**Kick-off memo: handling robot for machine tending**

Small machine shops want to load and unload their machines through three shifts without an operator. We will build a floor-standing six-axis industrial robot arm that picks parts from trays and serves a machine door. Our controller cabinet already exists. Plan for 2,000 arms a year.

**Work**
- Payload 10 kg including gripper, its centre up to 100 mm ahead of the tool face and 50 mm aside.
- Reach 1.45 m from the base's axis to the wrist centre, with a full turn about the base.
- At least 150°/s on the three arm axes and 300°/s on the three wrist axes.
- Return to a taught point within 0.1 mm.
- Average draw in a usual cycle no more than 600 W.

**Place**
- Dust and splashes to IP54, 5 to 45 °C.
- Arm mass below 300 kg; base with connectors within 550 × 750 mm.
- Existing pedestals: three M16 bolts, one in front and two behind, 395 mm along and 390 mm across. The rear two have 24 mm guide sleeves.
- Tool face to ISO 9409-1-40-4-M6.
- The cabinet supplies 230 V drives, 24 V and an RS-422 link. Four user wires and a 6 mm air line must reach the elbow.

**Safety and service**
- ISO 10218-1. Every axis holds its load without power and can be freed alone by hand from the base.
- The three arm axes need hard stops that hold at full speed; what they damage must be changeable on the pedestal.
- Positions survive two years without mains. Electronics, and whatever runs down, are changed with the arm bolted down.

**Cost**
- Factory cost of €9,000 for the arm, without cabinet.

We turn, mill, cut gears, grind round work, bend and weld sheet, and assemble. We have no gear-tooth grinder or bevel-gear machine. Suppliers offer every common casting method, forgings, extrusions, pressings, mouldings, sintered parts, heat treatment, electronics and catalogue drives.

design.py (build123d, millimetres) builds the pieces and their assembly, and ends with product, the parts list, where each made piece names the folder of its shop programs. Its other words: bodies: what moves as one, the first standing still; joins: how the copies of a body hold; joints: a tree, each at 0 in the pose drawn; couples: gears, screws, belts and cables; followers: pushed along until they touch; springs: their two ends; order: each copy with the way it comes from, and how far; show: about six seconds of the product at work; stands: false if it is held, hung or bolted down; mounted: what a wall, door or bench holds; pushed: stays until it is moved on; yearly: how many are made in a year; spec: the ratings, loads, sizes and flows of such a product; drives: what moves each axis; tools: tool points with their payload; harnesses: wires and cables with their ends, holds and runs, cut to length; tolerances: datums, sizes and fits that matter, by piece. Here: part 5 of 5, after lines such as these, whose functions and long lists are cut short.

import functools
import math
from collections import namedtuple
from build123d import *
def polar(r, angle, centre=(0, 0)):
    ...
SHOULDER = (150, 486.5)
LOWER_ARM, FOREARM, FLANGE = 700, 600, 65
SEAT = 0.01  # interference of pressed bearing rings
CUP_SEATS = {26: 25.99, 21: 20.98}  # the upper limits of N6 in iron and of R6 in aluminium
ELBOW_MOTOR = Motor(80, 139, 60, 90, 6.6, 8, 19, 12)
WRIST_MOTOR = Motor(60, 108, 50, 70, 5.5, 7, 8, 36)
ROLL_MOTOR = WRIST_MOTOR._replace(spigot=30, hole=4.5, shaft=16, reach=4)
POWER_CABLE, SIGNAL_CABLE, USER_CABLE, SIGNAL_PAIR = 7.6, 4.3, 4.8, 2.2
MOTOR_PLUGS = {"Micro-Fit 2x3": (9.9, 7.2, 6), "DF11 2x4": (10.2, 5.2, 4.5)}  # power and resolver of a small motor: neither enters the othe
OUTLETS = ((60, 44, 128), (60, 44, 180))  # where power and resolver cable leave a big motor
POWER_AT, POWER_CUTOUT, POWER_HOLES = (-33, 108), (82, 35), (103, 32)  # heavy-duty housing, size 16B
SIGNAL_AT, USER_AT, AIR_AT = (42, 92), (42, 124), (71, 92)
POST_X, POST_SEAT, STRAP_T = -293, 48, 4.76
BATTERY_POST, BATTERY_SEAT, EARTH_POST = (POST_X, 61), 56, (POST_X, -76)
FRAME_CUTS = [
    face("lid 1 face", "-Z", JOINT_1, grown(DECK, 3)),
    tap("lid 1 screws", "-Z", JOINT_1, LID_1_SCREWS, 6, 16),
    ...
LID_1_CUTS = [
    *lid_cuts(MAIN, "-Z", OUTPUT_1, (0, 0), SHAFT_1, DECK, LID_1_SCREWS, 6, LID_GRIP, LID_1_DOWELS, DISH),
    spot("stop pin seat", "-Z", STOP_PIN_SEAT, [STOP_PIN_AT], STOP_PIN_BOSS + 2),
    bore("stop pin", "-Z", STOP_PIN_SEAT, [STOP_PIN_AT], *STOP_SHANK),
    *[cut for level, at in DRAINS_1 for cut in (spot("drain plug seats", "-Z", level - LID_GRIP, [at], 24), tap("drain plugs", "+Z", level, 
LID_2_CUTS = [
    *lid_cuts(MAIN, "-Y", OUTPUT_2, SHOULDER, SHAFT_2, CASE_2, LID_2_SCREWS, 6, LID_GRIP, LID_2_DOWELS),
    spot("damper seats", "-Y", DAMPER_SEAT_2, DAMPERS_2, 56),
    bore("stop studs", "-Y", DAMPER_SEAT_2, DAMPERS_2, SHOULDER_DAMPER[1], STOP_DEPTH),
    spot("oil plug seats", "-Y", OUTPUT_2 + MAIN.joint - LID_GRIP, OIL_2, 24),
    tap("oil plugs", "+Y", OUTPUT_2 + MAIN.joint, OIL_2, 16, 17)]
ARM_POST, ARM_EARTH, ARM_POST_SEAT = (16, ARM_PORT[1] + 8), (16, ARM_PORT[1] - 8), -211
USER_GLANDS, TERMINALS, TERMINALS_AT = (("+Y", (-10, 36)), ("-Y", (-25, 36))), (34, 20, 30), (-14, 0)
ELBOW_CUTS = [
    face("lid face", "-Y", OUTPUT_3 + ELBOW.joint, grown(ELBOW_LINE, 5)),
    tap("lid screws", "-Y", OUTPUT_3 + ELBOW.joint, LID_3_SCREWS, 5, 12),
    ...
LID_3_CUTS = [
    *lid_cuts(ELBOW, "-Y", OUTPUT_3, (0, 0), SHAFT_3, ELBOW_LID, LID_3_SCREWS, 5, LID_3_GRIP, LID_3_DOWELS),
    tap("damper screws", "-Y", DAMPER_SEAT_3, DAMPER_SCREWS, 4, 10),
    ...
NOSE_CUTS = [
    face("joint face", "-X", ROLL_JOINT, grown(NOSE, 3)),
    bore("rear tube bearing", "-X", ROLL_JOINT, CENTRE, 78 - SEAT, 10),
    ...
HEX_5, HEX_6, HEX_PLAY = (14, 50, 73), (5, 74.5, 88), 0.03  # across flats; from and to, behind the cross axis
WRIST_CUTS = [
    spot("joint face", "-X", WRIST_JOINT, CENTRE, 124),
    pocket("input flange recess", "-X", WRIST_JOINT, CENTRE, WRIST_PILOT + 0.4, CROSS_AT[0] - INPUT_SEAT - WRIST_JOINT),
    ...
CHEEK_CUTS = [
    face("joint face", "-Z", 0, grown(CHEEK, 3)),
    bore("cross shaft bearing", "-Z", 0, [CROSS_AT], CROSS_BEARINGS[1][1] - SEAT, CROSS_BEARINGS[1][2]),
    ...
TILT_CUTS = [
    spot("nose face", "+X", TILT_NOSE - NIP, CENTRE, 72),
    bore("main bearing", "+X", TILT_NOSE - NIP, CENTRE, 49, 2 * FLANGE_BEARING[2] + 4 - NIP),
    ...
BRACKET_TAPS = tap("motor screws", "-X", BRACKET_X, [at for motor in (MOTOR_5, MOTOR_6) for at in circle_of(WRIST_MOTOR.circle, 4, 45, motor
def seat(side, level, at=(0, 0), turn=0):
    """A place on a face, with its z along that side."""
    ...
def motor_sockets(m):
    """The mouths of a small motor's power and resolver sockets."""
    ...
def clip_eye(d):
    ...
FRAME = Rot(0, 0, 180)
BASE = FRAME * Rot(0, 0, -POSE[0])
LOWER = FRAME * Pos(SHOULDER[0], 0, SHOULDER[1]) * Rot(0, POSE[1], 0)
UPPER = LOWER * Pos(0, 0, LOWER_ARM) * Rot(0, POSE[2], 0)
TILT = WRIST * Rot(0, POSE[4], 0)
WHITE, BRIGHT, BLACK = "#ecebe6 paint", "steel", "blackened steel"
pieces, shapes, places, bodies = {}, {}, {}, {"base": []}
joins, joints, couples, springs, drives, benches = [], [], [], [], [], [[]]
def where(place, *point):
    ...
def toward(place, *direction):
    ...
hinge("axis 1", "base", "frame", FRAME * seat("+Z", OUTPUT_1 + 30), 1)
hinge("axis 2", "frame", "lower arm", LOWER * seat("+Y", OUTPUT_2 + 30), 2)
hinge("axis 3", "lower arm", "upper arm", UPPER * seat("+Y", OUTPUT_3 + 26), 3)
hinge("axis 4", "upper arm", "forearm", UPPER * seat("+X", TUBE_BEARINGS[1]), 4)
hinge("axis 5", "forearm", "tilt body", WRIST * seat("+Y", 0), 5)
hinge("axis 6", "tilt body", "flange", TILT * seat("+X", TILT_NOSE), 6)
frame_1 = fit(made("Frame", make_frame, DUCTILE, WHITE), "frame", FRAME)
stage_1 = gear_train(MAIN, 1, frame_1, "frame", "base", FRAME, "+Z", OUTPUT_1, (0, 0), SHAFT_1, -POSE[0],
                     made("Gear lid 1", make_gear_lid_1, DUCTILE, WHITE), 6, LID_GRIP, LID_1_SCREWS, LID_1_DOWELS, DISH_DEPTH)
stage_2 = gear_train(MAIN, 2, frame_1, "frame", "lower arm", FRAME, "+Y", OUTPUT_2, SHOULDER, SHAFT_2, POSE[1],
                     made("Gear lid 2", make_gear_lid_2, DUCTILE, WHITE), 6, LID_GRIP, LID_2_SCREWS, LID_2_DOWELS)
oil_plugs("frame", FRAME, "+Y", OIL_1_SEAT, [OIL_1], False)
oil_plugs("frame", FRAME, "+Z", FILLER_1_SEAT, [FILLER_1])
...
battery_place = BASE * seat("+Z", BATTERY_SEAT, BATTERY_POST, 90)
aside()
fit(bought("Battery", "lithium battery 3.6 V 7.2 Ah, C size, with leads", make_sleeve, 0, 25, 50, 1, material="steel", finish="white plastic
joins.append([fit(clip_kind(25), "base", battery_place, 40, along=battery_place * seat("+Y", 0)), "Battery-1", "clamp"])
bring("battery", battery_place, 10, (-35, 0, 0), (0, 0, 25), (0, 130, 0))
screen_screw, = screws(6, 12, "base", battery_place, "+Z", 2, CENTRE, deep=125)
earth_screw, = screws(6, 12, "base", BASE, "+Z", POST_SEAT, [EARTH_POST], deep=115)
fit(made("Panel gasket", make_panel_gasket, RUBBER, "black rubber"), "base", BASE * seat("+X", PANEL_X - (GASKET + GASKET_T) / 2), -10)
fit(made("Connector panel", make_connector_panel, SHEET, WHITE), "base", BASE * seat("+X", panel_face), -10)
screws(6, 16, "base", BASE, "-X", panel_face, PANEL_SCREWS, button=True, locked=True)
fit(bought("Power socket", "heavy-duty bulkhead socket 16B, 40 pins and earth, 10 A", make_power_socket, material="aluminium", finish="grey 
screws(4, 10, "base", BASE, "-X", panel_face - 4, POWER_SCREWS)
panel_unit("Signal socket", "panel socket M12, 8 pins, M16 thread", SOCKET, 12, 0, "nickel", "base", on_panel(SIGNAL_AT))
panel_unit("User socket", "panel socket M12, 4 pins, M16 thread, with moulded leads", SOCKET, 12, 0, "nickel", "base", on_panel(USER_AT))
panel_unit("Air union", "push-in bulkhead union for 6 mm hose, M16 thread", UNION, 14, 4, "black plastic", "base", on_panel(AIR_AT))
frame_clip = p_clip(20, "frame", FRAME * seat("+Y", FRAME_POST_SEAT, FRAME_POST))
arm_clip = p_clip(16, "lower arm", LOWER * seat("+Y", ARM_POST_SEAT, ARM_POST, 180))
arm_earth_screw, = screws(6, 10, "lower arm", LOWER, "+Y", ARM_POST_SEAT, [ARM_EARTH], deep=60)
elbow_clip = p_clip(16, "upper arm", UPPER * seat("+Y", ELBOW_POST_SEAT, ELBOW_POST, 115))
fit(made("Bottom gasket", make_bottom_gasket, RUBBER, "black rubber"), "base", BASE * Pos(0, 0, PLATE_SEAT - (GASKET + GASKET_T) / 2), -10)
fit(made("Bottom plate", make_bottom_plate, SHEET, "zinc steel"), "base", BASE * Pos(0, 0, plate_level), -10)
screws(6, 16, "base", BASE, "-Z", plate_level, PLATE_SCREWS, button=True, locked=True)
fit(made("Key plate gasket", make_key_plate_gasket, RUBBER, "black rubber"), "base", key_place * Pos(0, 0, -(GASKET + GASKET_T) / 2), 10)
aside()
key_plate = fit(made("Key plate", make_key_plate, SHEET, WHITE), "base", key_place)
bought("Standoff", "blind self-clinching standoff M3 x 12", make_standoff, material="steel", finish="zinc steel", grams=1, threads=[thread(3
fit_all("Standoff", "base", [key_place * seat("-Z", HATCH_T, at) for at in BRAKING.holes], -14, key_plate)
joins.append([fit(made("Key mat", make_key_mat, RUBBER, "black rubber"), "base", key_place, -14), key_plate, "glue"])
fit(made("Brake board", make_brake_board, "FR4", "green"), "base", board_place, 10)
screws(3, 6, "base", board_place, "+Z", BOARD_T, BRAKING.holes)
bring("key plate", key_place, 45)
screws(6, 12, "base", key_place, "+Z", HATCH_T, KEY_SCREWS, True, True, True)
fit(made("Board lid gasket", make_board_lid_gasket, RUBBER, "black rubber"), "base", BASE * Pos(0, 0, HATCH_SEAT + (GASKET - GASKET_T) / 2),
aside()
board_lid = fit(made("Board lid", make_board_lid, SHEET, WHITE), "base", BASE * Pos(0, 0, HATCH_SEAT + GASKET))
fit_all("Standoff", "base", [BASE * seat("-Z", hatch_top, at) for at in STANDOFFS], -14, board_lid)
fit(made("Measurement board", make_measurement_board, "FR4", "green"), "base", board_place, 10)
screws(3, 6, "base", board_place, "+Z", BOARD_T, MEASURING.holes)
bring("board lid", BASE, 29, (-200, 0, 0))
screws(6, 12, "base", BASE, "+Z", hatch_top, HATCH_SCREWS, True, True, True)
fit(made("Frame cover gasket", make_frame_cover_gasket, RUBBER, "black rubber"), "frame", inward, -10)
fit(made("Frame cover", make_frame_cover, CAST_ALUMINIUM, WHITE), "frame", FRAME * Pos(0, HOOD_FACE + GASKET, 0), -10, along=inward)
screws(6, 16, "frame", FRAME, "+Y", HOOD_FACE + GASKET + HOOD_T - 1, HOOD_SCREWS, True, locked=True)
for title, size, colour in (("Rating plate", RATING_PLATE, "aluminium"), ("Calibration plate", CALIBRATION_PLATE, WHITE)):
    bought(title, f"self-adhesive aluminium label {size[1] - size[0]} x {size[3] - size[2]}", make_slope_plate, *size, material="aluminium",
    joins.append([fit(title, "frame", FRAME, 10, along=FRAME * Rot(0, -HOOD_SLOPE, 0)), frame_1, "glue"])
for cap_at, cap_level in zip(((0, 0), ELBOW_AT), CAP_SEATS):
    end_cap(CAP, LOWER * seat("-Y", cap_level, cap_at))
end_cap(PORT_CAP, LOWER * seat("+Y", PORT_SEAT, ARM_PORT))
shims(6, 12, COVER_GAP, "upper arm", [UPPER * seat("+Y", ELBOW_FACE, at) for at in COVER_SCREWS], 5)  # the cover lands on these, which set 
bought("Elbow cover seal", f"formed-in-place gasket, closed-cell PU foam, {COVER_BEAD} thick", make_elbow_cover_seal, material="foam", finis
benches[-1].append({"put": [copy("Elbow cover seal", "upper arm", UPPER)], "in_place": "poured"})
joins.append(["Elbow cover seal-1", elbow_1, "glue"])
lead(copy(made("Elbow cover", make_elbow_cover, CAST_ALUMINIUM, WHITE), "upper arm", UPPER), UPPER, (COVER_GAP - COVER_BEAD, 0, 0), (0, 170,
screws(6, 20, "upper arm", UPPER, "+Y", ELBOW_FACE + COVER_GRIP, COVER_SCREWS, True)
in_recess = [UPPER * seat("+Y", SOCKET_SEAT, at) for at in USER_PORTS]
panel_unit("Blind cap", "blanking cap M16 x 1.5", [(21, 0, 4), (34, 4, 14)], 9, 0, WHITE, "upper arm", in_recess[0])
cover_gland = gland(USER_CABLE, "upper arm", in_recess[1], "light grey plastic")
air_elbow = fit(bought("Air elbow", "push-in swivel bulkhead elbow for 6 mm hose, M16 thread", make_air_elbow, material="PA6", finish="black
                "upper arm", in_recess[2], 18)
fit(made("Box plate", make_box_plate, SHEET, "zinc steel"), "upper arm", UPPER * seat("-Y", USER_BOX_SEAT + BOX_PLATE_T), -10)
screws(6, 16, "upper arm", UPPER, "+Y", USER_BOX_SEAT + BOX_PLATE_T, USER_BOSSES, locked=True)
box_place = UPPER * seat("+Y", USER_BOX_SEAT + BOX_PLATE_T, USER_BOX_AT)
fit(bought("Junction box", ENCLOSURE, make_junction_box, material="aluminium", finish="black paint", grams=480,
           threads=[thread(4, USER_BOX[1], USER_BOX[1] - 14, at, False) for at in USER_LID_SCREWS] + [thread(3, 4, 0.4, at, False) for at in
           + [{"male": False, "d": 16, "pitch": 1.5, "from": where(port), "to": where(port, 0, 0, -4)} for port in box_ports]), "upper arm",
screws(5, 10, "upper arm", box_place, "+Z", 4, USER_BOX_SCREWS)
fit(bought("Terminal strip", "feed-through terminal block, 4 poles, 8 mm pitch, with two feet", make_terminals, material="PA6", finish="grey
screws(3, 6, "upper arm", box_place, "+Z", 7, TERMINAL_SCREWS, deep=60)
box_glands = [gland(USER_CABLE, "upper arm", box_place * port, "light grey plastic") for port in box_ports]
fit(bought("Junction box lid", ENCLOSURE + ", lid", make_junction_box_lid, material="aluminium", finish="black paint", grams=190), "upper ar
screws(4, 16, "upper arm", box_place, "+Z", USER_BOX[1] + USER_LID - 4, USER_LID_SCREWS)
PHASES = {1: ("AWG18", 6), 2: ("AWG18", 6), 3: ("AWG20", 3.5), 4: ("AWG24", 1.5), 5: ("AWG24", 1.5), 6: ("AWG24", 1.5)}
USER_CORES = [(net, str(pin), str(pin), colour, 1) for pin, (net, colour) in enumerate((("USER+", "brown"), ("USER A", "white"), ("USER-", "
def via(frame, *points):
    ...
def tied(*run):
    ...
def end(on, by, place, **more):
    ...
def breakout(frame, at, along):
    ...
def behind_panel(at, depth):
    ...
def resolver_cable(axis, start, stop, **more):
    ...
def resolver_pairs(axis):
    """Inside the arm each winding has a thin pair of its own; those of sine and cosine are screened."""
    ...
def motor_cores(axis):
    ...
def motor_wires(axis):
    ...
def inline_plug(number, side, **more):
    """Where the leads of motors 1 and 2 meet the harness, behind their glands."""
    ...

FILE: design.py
def motor_leads(axis, stator, ways):
    place = places["Main motor stator"][axis - 1]
    power = {"kind": "6x0.75 white robot cable", "d": POWER_CABLE, "finish": WHITE, "from": "motor", "to": "plug",
             "cores": [[net, str(pin), str(pin), colour, amps] for pin, (net, colour, amps) in enumerate(motor_cores(axis), 1)]}
    return [{"name": f"Motor {axis} {name}", "after": frame_glands[-1]["by"], "holds": {"gland": frame_glands[number]}, "cables": [cable],
             "ends": {"motor": end(stator, "mould", place * seat("-Y", y - 12, (x, z))),
                      "plug": inline_plug(number, "-Y", mates=f"Arm.{'mr'[number % 2]}{axis}", fitted_in_place=True)},
             "runs": [["motor", length, *via(FRAME, *points), "gland", 53 + 3 * (number % 2), "plug"]]}
            for number, name, cable, (x, y, z), (length, *points) in
            zip((2 * axis - 2, 2 * axis - 1), ("power", "resolver"), (power, resolver_cable(axis, "motor", "plug", finish=WHITE)), OUTLETS, ways)]


contacts = behind_panel(POWER_AT, 12)
small_motors = {3: (motor_3[0], ELBOW_MOTOR, places["Elbow motor stator"][0]), 4: (motor_4[0], ROLL_MOTOR, motor_4_place),
                **{n: (wrist_motors[n][0], WRIST_MOTOR, wrist_motor_places[n]) for n in (5, 6)}}
terminal_sides = [box_place * seat(side, int(side[0] + "1") * TERMINALS[1] / 2, (TERMINALS_AT[0], 4 + TERMINALS[2] - 8)) for side in ("+Y", "-Y")]
harnesses = [
    {"name": "Arm", "after": "Air union-1",
     # The power socket has crimped contacts that latch in its insert
     "ends": {"power": end("Power socket-1", "spring", contacts, amps=10, pins={str(k + 1): where(contacts, (k // 4 - 4.5) * 6.5, (k % 4 - 1.5) * 6.5, 0) for k in range(28)} | {"PE": where(contacts, 35, 0, 0)}),
              "earth": end(earth_screw, "ring M6", BASE * seat("+X", POST_X, (EARTH_POST[1], POST_SEAT)), row=[0, 0, 1]),
              "arm earth": end(arm_earth_screw, "ring M6", LOWER * seat("-Z", ARM_EARTH[1], (ARM_EARTH[0], ARM_POST_SEAT)), row=toward(LOWER, 0, 1, 0), after=arm_earth_screw),
              "jacket": {"by": "strip", "body": "upper arm", **breakout(UPPER, (-100, 20, 50), (-1, 0.6, 0.4))},
              "user": end("User socket-1", "lead", behind_panel(USER_AT, 12), pitch=1.5),
              "air in": end("Air union-1", "fitting", behind_panel(AIR_AT, 14)),
              "feed": {"board": "Brake board-1", "ref": "J1"}, "brakes": {"board": "Brake board-1", "ref": "J2"},
              **{f"board{n}": {"board": "Measurement board-1", "ref": f"J{n + 2}", "keyed": "by the length of its branch and a sleeve with the axis's number"} for n in PHASES},
              **{f"{'mr'[k % 2]}{k // 2 + 1}": inline_plug(k, "+Y", mates=f"Motor {k // 2 + 1} {('power', 'resolver')[k % 2]}.plug", keyed="numbered sleeves") for k in range(4)},
              **{f"{kind}{n}": end(stator, plug, place * socket, keyed="numbered sleeves")
                 for n, (stator, m, place) in small_motors.items() for kind, plug, socket in zip("mr", MOTOR_PLUGS, motor_sockets(m))},
              "air out": end(air_elbow, "fitting", in_recess[2] * seat("-Z", -14)),
              "box": end("Terminal strip-1", "screw", terminal_sides[0], pitch=8, after=box_glands[1]["by"])},
     "holds": {"base": base_clip, "frame": frame_clip, "arm": arm_clip, "elbow": elbow_clip, "cover": cover_gland, "box gland": box_glands[0],
               "tail": breakout(BASE, (-270, -28, 98), (1, 0, 0)), "fork": breakout(BASE, (-165, 0, 64), (1, 0, 0)), "fan": breakout(UPPER, (-114, 57, 16), (1, 0, 0))},
     "runs": [["power", 90, "tail", 120, "fork"], ["earth", 150, "fork"], tied("feed", 200, "tail"), tied("brakes", 250, "fork"),
              ["user", 120, "tail"], ["air in", 140, "tail"],
              *[tied(f"board{n}", length, "fork") for n, length in zip(PHASES, (215, 205, 195, 190, 190, 160))],
              ["fork", 58, "base"],
              ["base", 795, *via(BASE, (-55, -25, 50), (0, -80, 38), (75, -70, 32), (98, 5, 30), (48, 34, 36), (4, 5, 76), (0, 0, 130), (0, 0, 250)), "frame"],
              ["frame", 885, *via(FRAME, (12, 18, 378), (70, 52, 440), (130, 52, 478), (150, 12, SHOULDER[1])), *via(LOWER, (0, -185, 0), (0, -222, 28), (0, -220, 90)), "arm"],
              ["arm", 640, *via(LOWER, (0, -198, 600), (0, -192, 672), (0, -155, LOWER_ARM)), *via(UPPER, (0, -22, 0), (-12, 8, 6), (-40, 16, 20)), "elbow"],
              ["arm", 140, *via(LOWER, (0, -200, 305), (10, -195, 280), (20, -205, 295)), "arm earth"],
              ["frame", 140, *via(FRAME, (-15, 15, 355), (-52, 15, 340)), "m1"],
              ["frame", 145, *via(FRAME, (-10, 14, 358), (-24, 24, 388)), "r1"],
              ["frame", 110, *via(FRAME, (14, 14, 348), (34, 8, 334)), "m2"],
              tied("frame", 245, *via(FRAME, (-4, 12, 365), (6, 42, 385), (22, 48, 358), (20, 10, 352)), "r2"),
              ["elbow", 180, *via(UPPER, (-115, 18, 58), (-150, 28, 56), (-162, 44, 34), (-142, 54, 17)), "fan"],
              ["fan", 52, "m3"], ["fan", 75, "r3"], ["fan", 100, "r5"], *[["fan", 95, name] for name in ("m5", "m6", "r6")],
              *[tied("fan", 190, *via(UPPER, (-62, y + 14, -8), (-30, y, -16), (-13, y, -43), (0, y, -67)), name) for name, y in (("m4", 22), ("r4", 10))],
              ["elbow", 290, *via(UPPER, (-112, 16, 38), (-136, 4, 0), (-136, 16, -44), (-134, 46, -40), (-130, 38, 0), (-123, 52, 30)), "air out"],
              ["elbow", 36, "jacket"], ["jacket", 115, *via(UPPER, (-110, 44, 56), (-88, 62, 44)), "cover"],
              tied("cover", 500, *via(UPPER, (-92, 150, 22), (-125, 156, -85), (-75, 152, -190), (-5, 150, -205), (52, 149, -160)), "box gland"),
              ["box gland", 69, "box"]],
     "wires": [*[wire for n in PHASES for wire in motor_wires(n)],
               ["BRAKE+", "power.25", "feed.1", "AWG20 PTFE red", 2.6], ["BRAKE-", "power.26", "feed.2", "AWG20 PTFE blue", 2.6],
               ["RELEASE", "power.27", "feed.3", "AWG20 PTFE orange", 2.6],
               ["PE", "power.PE", "earth.1", "1.5 mm2 green-yellow"], ["PE", "power.28", "arm earth.1", "AWG18 flex PTFE 600 V green-yellow"],
               *[[net, f"user.{a}", f"jacket.{b}", f"AWG24 flex PTFE {colour}", amps] for net, a, b, colour, amps in USER_CORES]],
     "cables": [*[pair for n in PHASES for pair in resolver_pairs(n)],
                {"kind": "4x0.25 robot cable", "d": USER_CABLE, "from": "jacket", "to": "box", "cores": USER_CORES},
                {"kind": "PU hose 6x4", "d": 6, "from": "air in", "to": "air out"}]},
    *motor_leads(1, motor_1[0], [(255, (-112, -55, 402), (-100, -115, 368), (-76, -132, 338)), (255, (-108, -50, 460), (-75, -115, 432), (-42, -130, 406))]),
    *motor_leads(2, motor_2[0], [(520, (177, 122, 246), (181, 60, 208), (181, -80, 201), (140, -126, 230), (70, -135, 300)),
                                 (622, (175, 165, 231), (179, 70, 197), (177, -85, 191), (120, -124, 220), (42, -128, 305))]),
    {"name": "Link", "after": "Air union-1",
     "ends": {"socket": end("Signal socket-1", "lead", behind_panel(SIGNAL_AT, 12), pitch=1.5), "board": {"board": "Measurement board-1", "ref": "J1", "keyed": "white sleeve"},
              "screens": end(screen_screw, "ring M6", BASE * seat("-Y", BATTERY_POST[1], (POST_X, BATTERY_SEAT + 2)), row=[0, 0, 1])},
     "runs": [{"via": ["socket", 185, "board"], "cover": "twisted"}, ["board", 185, "screens"]],
     "wires": [[net, f"socket.{pin}", f"board.{pin}", f"AWG26 {colour}", 0.3 if pin < 3 else 0.03]
               for pin, (net, colour) in enumerate(zip(("+24V", "GND", "TX+", "TX-", "RX+", "RX-"), ("red", "black", "green", "yellow", "grey", "pink")), 1)]
     + [["SCREEN", "board.7", "screens.1", "AWG24 black"]]},
    {"name": "Battery", "after": "Air union-1",
     "ends": {"cell": end("Battery-1", "lead", battery_place * seat("-Y", -25, clip_eye(25)), pitch=4), "board": {"board": "Measurement board-1", "ref": "J2"}},
     "runs": [["cell", 200, "board"]],
     "wires": [["VBAT", "cell.1", "board.1", "AWG26 red", 0.01], ["GND", "cell.2", "board.2", "AWG26 black", 0.01]]},

    {"name": "Tool", "after": box_glands[1]["by"],
     "ends": {"box": end("Terminal strip-1", "screw", terminal_sides[1], pitch=8), "tool": end(None, "open", UPPER * seat("-X", 625, (72, 46)), body="forearm")},
     "holds": {"gland": box_glands[1]},
     "runs": [["box", 70, "gland"],
              tied("gland", 755, *via(UPPER, (95, 140, 96), (200, 120, 155), (297, 110, 172), (389, 100, 158), (457, 90, 128), (551, 78, 72)), "tool")],
     "cables": [{"kind": "4x0.25 robot cable", "d": USER_CABLE, "from": "box", "to": "tool", "cores": USER_CORES}]}]


def seat_limits(cut):
    return [-0.015, 0] if cut.d in CUP_SEATS.values() or round(cut.d + SEAT, 3).is_integer() else "H7" if cut.d <= 100 else "H8"


def housing_limits(cuts):
    """Each seat has its fit, each bore that carries a gear its position, and the seat of a bearing that is clamped without a shim its depth."""
    features = []
    for cut in (c for c in cuts if c.kind in ("bore", "seat")):
        for mouth in (seat(cut.side, cut.level, at) for at in cut.spots):
            carries = any(word in cut.name for word in ("bearing", "spigot", "idler", "trunnion", "pilot"))
            features.append({"at": where(mouth, 0, 0, -cut.depth / 2), "d": cut.d, "size": seat_limits(cut), "ra": 1.6, **({"position": 0.05 if "spigot" in cut.name or "needle" in cut.name else 0.04} if carries else {})})
            if cut.name == "main bearing" and cuts is TILT_CUTS:
                features += [{"at": where(mouth, 0, cut.d / 2 + out, level), "place": 0.03} for out, level in ((2, 0), (-0.6, -cut.depth))]
    return features


limits = {name: housing_limits(cuts) for name, cuts in (
    ("Frame", FRAME_CUTS), ("Gear lid 1", LID_1_CUTS), ("Gear lid 2", LID_2_CUTS), ("Gear lid 3", LID_3_CUTS), ("Elbow housing", ELBOW_CUTS),
    ("Forearm bearing housing", NOSE_CUTS), ("Wrist housing", WRIST_CUTS), ("Cheek cover", CHEEK_CUTS), ("Tilt body", TILT_CUTS))}
limits |= {name: [{"at": [*polar(flats / 2, angle), (start + stop) / 2], "place": 0.01} for angle in range(30, 360, 60)]
           for name, (flats, start, stop) in (("Tilt bevel pinion", HEX_5), ("Turn bevel pinion", HEX_6))}


def copies(name):
    piece = shapes[name]()
    return [place * piece for place in places[name]]


if __name__ == "__main__":
    assembly = Compound(children=[
        *copies("Frame"),  # Frame
        *copies("Shaft seal 80"),  # Shaft seal 80
        *copies("Thrust bearing 8 housing washer"),  # Thrust bearing 8 housing washer
        *copies("Thrust bearing 8 shaft washer"),  # Thrust bearing 8 shaft washer
        *copies("Plunger"),  # Plunger
        *copies("Needle bearing HK2016 cup"),  # Needle bearing HK2016 cup
        *copies("Needle bearing HK2016 needles"),  # Needle bearing HK2016 needles
        *copies("Main pinion shaft"),  # Main pinion shaft
        *copies("Key 6x14"),  # Key 6x14
        *copies("Main first wheel"),  # Main first wheel
        *copies("Main wedge spring"),  # Main wedge spring
        *copies("Main wheel"),  # Main wheel
        *copies("Main liner"),  # Main liner
        *copies("Dowel 6x16"),  # Dowel 6x16
        *copies("Diamond pin 6"),  # Diamond pin 6
        *copies("Gear lid 1"),  # Gear lid 1
        *copies("Painted cap screw M6x25"),  # Painted cap screw M6x25
        *copies("Crossed roller bearing 120 outer ring"),  # Crossed roller bearing 120 outer ring
        *copies("Crossed roller bearing 120 inner ring"),  # Crossed roller bearing 120 inner ring
        *copies("Main collar"),  # Main collar
        *copies("Shim 170x179"),  # Shim 170x179
        *copies("Main bearing ring"),  # Main bearing ring
        *copies("Shaft seal 140"),  # Shaft seal 140
        *copies("Cap screw M8x20 with thread lock"),  # Cap screw M8x20 with thread lock
        *copies("Shim 120x150"),  # Shim 120x150
        *copies("Gear lid 2"),  # Gear lid 2
        *copies("Oil plug"),  # Oil plug
        *copies("Painted oil plug"),  # Painted oil plug
        *copies("Stop pin"),  # Stop pin
        *copies("Set screw M8x16 with thread lock"),  # Set screw M8x16 with thread lock
        *copies("Shoulder damper"),  # Shoulder damper
        *copies("Stop stud"),  # Stop stud
        *copies("Base"),  # Base
        *copies("Stop lever"),  # Stop lever
        *copies("Lever pin"),  # Lever pin
        *copies("Cap screw M10x40"),  # Cap screw M10x40
        *copies("Lower arm"),  # Lower arm
        *copies("Elbow housing"),  # Elbow housing
        *copies("Shaft seal 60"),  # Shaft seal 60
        *copies("Needle bearing HK1512 cup"),  # Needle bearing HK1512 cup
        *copies("Needle bearing HK1512 needles"),  # Needle bearing HK1512 needles
        *copies("Elbow pinion shaft"),  # Elbow pinion shaft
        *copies("Key 4x8"),  # Key 4x8
        *copies("Elbow first wheel"),  # Elbow first wheel
        *copies("Elbow wedge spring"),  # Elbow wedge spring
        *copies("Elbow wheel"),  # Elbow wheel
        *copies("Elbow liner"),  # Elbow liner
        *copies("Gear lid 3"),  # Gear lid 3
        *copies("Painted cap screw M5x25"),  # Painted cap screw M5x25
        *copies("Crossed roller bearing 80 outer ring"),  # Crossed roller bearing 80 outer ring
        *copies("Crossed roller bearing 80 inner ring"),  # Crossed roller bearing 80 inner ring
        *copies("Elbow collar"),  # Elbow collar
        *copies("Shim 110x119"),  # Shim 110x119
        *copies("Elbow bearing ring"),  # Elbow bearing ring
        *copies("Shaft seal 90"),  # Shaft seal 90
        *copies("Cap screw M5x16"),  # Cap screw M5x16
        *copies("Shim 80x100"),  # Shim 80x100
        *copies("Damper"),  # Damper
        *copies("Button screw M4x10 with thread lock"),  # Button screw M4x10 with thread lock
        *copies("Shaft seal 19"),  # Shaft seal 19
        *copies("Bearing 6804 outer ring"),  # Bearing 6804 outer ring
        *copies("Bearing 6804 inner ring"),  # Bearing 6804 inner ring
        *copies("Bearing 6000 outer ring"),  # Bearing 6000 outer ring
        *copies("Bearing 6000 inner ring"),  # Bearing 6000 inner ring
        *copies("Roll pinion shaft"),  # Roll pinion shaft
        *copies("Roll first wheel"),  # Roll first wheel
        *copies("Forearm bearing housing"),  # Forearm bearing housing
        *copies("Bearing 71812 outer ring"),  # Bearing 71812 outer ring
        *copies("Bearing 71812 inner ring"),  # Bearing 71812 inner ring
        *copies("Shim 60x68"),  # Shim 60x68
        *copies("Shaft seal 70"),  # Shaft seal 70
        *copies("Forearm tube"),  # Forearm tube
        *copies("Shaft seal 22"),  # Shaft seal 22
        *copies("Shim 52x65"),  # Shim 52x65
        *copies("Roll wheel"),  # Roll wheel
        *copies("Cap screw M5x25 with thread lock"),  # Cap screw M5x25 with thread lock
        *copies("Painted cap screw M5x20"),  # Painted cap screw M5x20
        *copies("Roll motor stator"),  # Roll motor stator
        *copies("Roll motor rotor"),  # Roll motor rotor
        *copies("O-ring 26"),  # O-ring 26
        *copies("Elbow motor pinion"),  # Elbow motor pinion
        *copies("Cap screw M4x16"),  # Cap screw M4x16
        *copies("Pulley 60 bore 19"),  # Pulley 60 bore 19
        *copies("Pulley 60 bore 10"),  # Pulley 60 bore 10
        *copies("Wrist housing"),  # Wrist housing
        *copies("Tilt damper"),  # Tilt damper
        *copies("Tilt body"),  # Tilt body
        *copies("Tool flange"),  # Tool flange
        *copies("Nose ring"),  # Nose ring
        *copies("Shaft seal 30"),  # Shaft seal 30
        *copies("Bearing 7905 outer ring"),  # Bearing 7905 outer ring
        *copies("Bearing 7905 inner ring"),  # Bearing 7905 inner ring
        *copies("Flange sleeve"),  # Flange sleeve
        *copies("Flange spacer"),  # Flange spacer
        *copies("Shim 12x24"),  # Shim 12x24
        *copies("Key 4x12"),  # Key 4x12
        *copies("Flange bevel wheel"),  # Flange bevel wheel
        *copies("Large washer M4"),  # Large washer M4
        *copies("Cap screw M4x12 with thread lock"),  # Cap screw M4x12 with thread lock
        *copies("Cap screw M3x12 with thread lock"),  # Cap screw M3x12 with thread lock
        *copies("Bearing 6810 outer ring"),  # Bearing 6810 outer ring
        *copies("Bearing 6810 inner ring"),  # Bearing 6810 inner ring
        *copies("Tilt wheel"),  # Tilt wheel
        *copies("Shim 50x55"),  # Shim 50x55
        *copies("Trunnion"),  # Trunnion
        *copies("Bearing 7902 outer ring"),  # Bearing 7902 outer ring
        *copies("Bearing 7902 inner ring"),  # Bearing 7902 inner ring
        *copies("Shim 15x19"),  # Shim 15x19
        *copies("Flange bevel pinion"),  # Flange bevel pinion
        *copies("Turn wheel"),  # Turn wheel
        *copies("Cap screw M3x16 with thread lock"),  # Cap screw M3x16 with thread lock
        *copies("Cross shaft"),  # Cross shaft
        *copies("Shim 12x18"),  # Shim 12x18
        *copies("Idler pin"),  # Idler pin
        *copies("Idler sleeve"),  # Idler sleeve
        *copies("Idler gear"),  # Idler gear
        *copies("Cap screw M4x30 with thread lock"),  # Cap screw M4x30 with thread lock
        *copies("Diamond pin 4"),  # Diamond pin 4
        *copies("Shim 8x12"),  # Shim 8x12
        *copies("Cheek cover"),  # Cheek cover
        *copies("Bearing 608 outer ring"),  # Bearing 608 outer ring
        *copies("Bearing 608 inner ring"),  # Bearing 608 inner ring
        *copies("Painted cap screw M4x12"),  # Painted cap screw M4x12
        *copies("Tilt bevel wheel"),  # Tilt bevel wheel
        *copies("Turn bevel wheel"),  # Turn bevel wheel
        *copies("Turn bevel pinion"),  # Turn bevel pinion
        *copies("Shim 6x8"),  # Shim 6x8
        *copies("Wrist input sleeve"),  # Wrist input sleeve
        *copies("Bearing 6803 outer ring"),  # Bearing 6803 outer ring
        *copies("Bearing 6803 inner ring"),  # Bearing 6803 inner ring
        *copies("Shim 17x20"),  # Shim 17x20
        *copies("Tilt bevel pinion"),  # Tilt bevel pinion
        *copies("Bearing MR106 outer ring"),  # Bearing MR106 outer ring
        *copies("Bearing MR106 inner ring"),  # Bearing MR106 inner ring
        *copies("Needle bearing HK0808 cup"),  # Needle bearing HK0808 cup
        *copies("Needle bearing HK0808 needles"),  # Needle bearing HK0808 needles
        *copies("Cap screw M3x10 with thread lock"),  # Cap screw M3x10 with thread lock
        *copies("Inner drive shaft"),  # Inner drive shaft
        *copies("Set screw M3x3 with thread lock"),  # Set screw M3x3 with thread lock
        *copies("Outer drive shaft"),  # Outer drive shaft
        *copies("Set screw M4x4 with thread lock"),  # Set screw M4x4 with thread lock
        *copies("Bearing 6700 outer ring"),  # Bearing 6700 outer ring
        *copies("Bearing 6700 inner ring"),  # Bearing 6700 inner ring
        *copies("Painted cap screw M8x25"),  # Painted cap screw M8x25
        *copies("Set screw M4x5 with thread lock"),  # Set screw M4x5 with thread lock
        *copies("Motor bracket"),  # Motor bracket
        *copies("Wrist motor stator"),  # Wrist motor stator
        *copies("Wrist motor rotor"),  # Wrist motor rotor
        *copies("Washer M4"),  # Washer M4
        *copies("Pulley 16 bore 8"),  # Pulley 16 bore 8
        *copies("Cap screw M6x16 with thread lock"),  # Cap screw M6x16 with thread lock
        *copies("Timing belt"),  # Timing belt
        *copies("O-ring 56"),  # O-ring 56
        *copies("Elbow motor stator"),  # Elbow motor stator
        *copies("Elbow motor rotor"),  # Elbow motor rotor
        *copies("Cap screw M6x20"),  # Cap screw M6x20
        *copies("Cap screw M8x30"),  # Cap screw M8x30
        *copies("O-ring 76"),  # O-ring 76
        *copies("Main motor stator"),  # Main motor stator
        *copies("Main motor rotor"),  # Main motor rotor
        *copies("Main motor pinion"),  # Main motor pinion
        *copies("Harness bracket"),  # Harness bracket
        *copies("P-clip 20"),  # P-clip 20
        *copies("Cap screw M6x12 with thread lock"),  # Cap screw M6x12 with thread lock
        *copies("Cable gland 7.6"),  # Cable gland 7.6
        *copies("Cable gland 4.3"),  # Cable gland 4.3
        *copies("Battery"),  # Battery
        *copies("P-clip 25"),  # P-clip 25
        *copies("Cap screw M6x12"),  # Cap screw M6x12
        *copies("Panel gasket"),  # Panel gasket
        *copies("Connector panel"),  # Connector panel
        *copies("Button screw M6x16 with thread lock"),  # Button screw M6x16 with thread lock
        *copies("Power socket"),  # Power socket
        *copies("Cap screw M4x10"),  # Cap screw M4x10
        *copies("Signal socket"),  # Signal socket
        *copies("User socket"),  # User socket
        *copies("Air union"),  # Air union
        *copies("P-clip 16"),  # P-clip 16
        *copies("Cap screw M6x10"),  # Cap screw M6x10
        *copies("Bottom gasket"),  # Bottom gasket
        *copies("Bottom plate"),  # Bottom plate
        *copies("Key plate gasket"),  # Key plate gasket
        *copies("Key plate"),  # Key plate
        *copies("Standoff"),  # Standoff
        *copies("Key mat"),  # Key mat
        *copies("Brake board"),  # Brake board
        *copies("Cap screw M3x6"),  # Cap screw M3x6
        *copies("Painted button screw M6x12 with thread lock"),  # Painted button screw M6x12 with thread lock
        *copies("Board lid gasket"),  # Board lid gasket
        *copies("Board lid"),  # Board lid
        *copies("Measurement board"),  # Measurement board
        *copies("Frame cover gasket"),  # Frame cover gasket
        *copies("Frame cover"),  # Frame cover
        *copies("Painted cap screw M6x16 with thread lock"),  # Painted cap screw M6x16 with thread lock
        *copies("Rating plate"),  # Rating plate
        *copies("Calibration plate"),  # Calibration plate
        *copies("End cap 120"),  # End cap 120
        *copies("End cap 62"),  # End cap 62
        *copies("Shim 6x12"),  # Shim 6x12
        *copies("Elbow cover seal"),  # Elbow cover seal
        *copies("Elbow cover"),  # Elbow cover
        *copies("Painted cap screw M6x20"),  # Painted cap screw M6x20
        *copies("Blind cap"),  # Blind cap
        *copies("Cable gland 4.8"),  # Cable gland 4.8
        *copies("Air elbow"),  # Air elbow
        *copies("Box plate"),  # Box plate
        *copies("Junction box"),  # Junction box
        *copies("Cap screw M5x10"),  # Cap screw M5x10
        *copies("Terminal strip"),  # Terminal strip
        *copies("Junction box lid"),  # Junction box lid
    ])

product = {
    "name": "Six-axis industrial robot arm, 1.45 m reach, 10 kg payload",
    "yearly": 2000,
    "pieces": pieces,
    "bodies": bodies,
    "joins": joins,
    "joints": joints,
    "couples": couples,
    "followers": [{"joint": "stop lever", "between": ["Stop lever-1", "Stop pin-1"], "pushed": True}],
    "springs": springs,
    "drives": drives,
    "tools": [{"on": flange_1, "at": where(TILT, FLANGE, 0, 0), "payload_kg": 10}],
    "harnesses": harnesses,
    "order": benches[0],
    "stands": False,
    "mounted": ["Base-1"],
    "tolerances": {name: {"general": "ISO 2768-mK", "features": features} for name, features in limits.items()},
    "spec": {"grams": 250000, "watts": 600, "ip": 54, "ambient": 45, "celsius": [5, 45], "mates": [[flange_1, "PCD 40"]]},
    "show": [{"move": {"axis 2": -42, "axis 3": 30, "axis 5": 55}, "seconds": 1},
             {"move": {"axis 1": 95, "axis 2": -10, "axis 3": 32, "axis 4": -100, "axis 5": 107, "axis 6": -90}, "seconds": 1.4},
             {"move": {"axis 2": 14, "axis 3": 40, "axis 5": 75}, "seconds": 0.8},
             {"move": {"axis 1": 185, "axis 2": -30, "axis 3": 10, "axis 5": 145, "axis 6": 330}, "seconds": 1.4},
             {"move": {"axis 1": 0, "axis 2": 0, "axis 3": 0, "axis 4": 0, "axis 5": 0, "axis 6": 0}, "seconds": 1.8}],
}
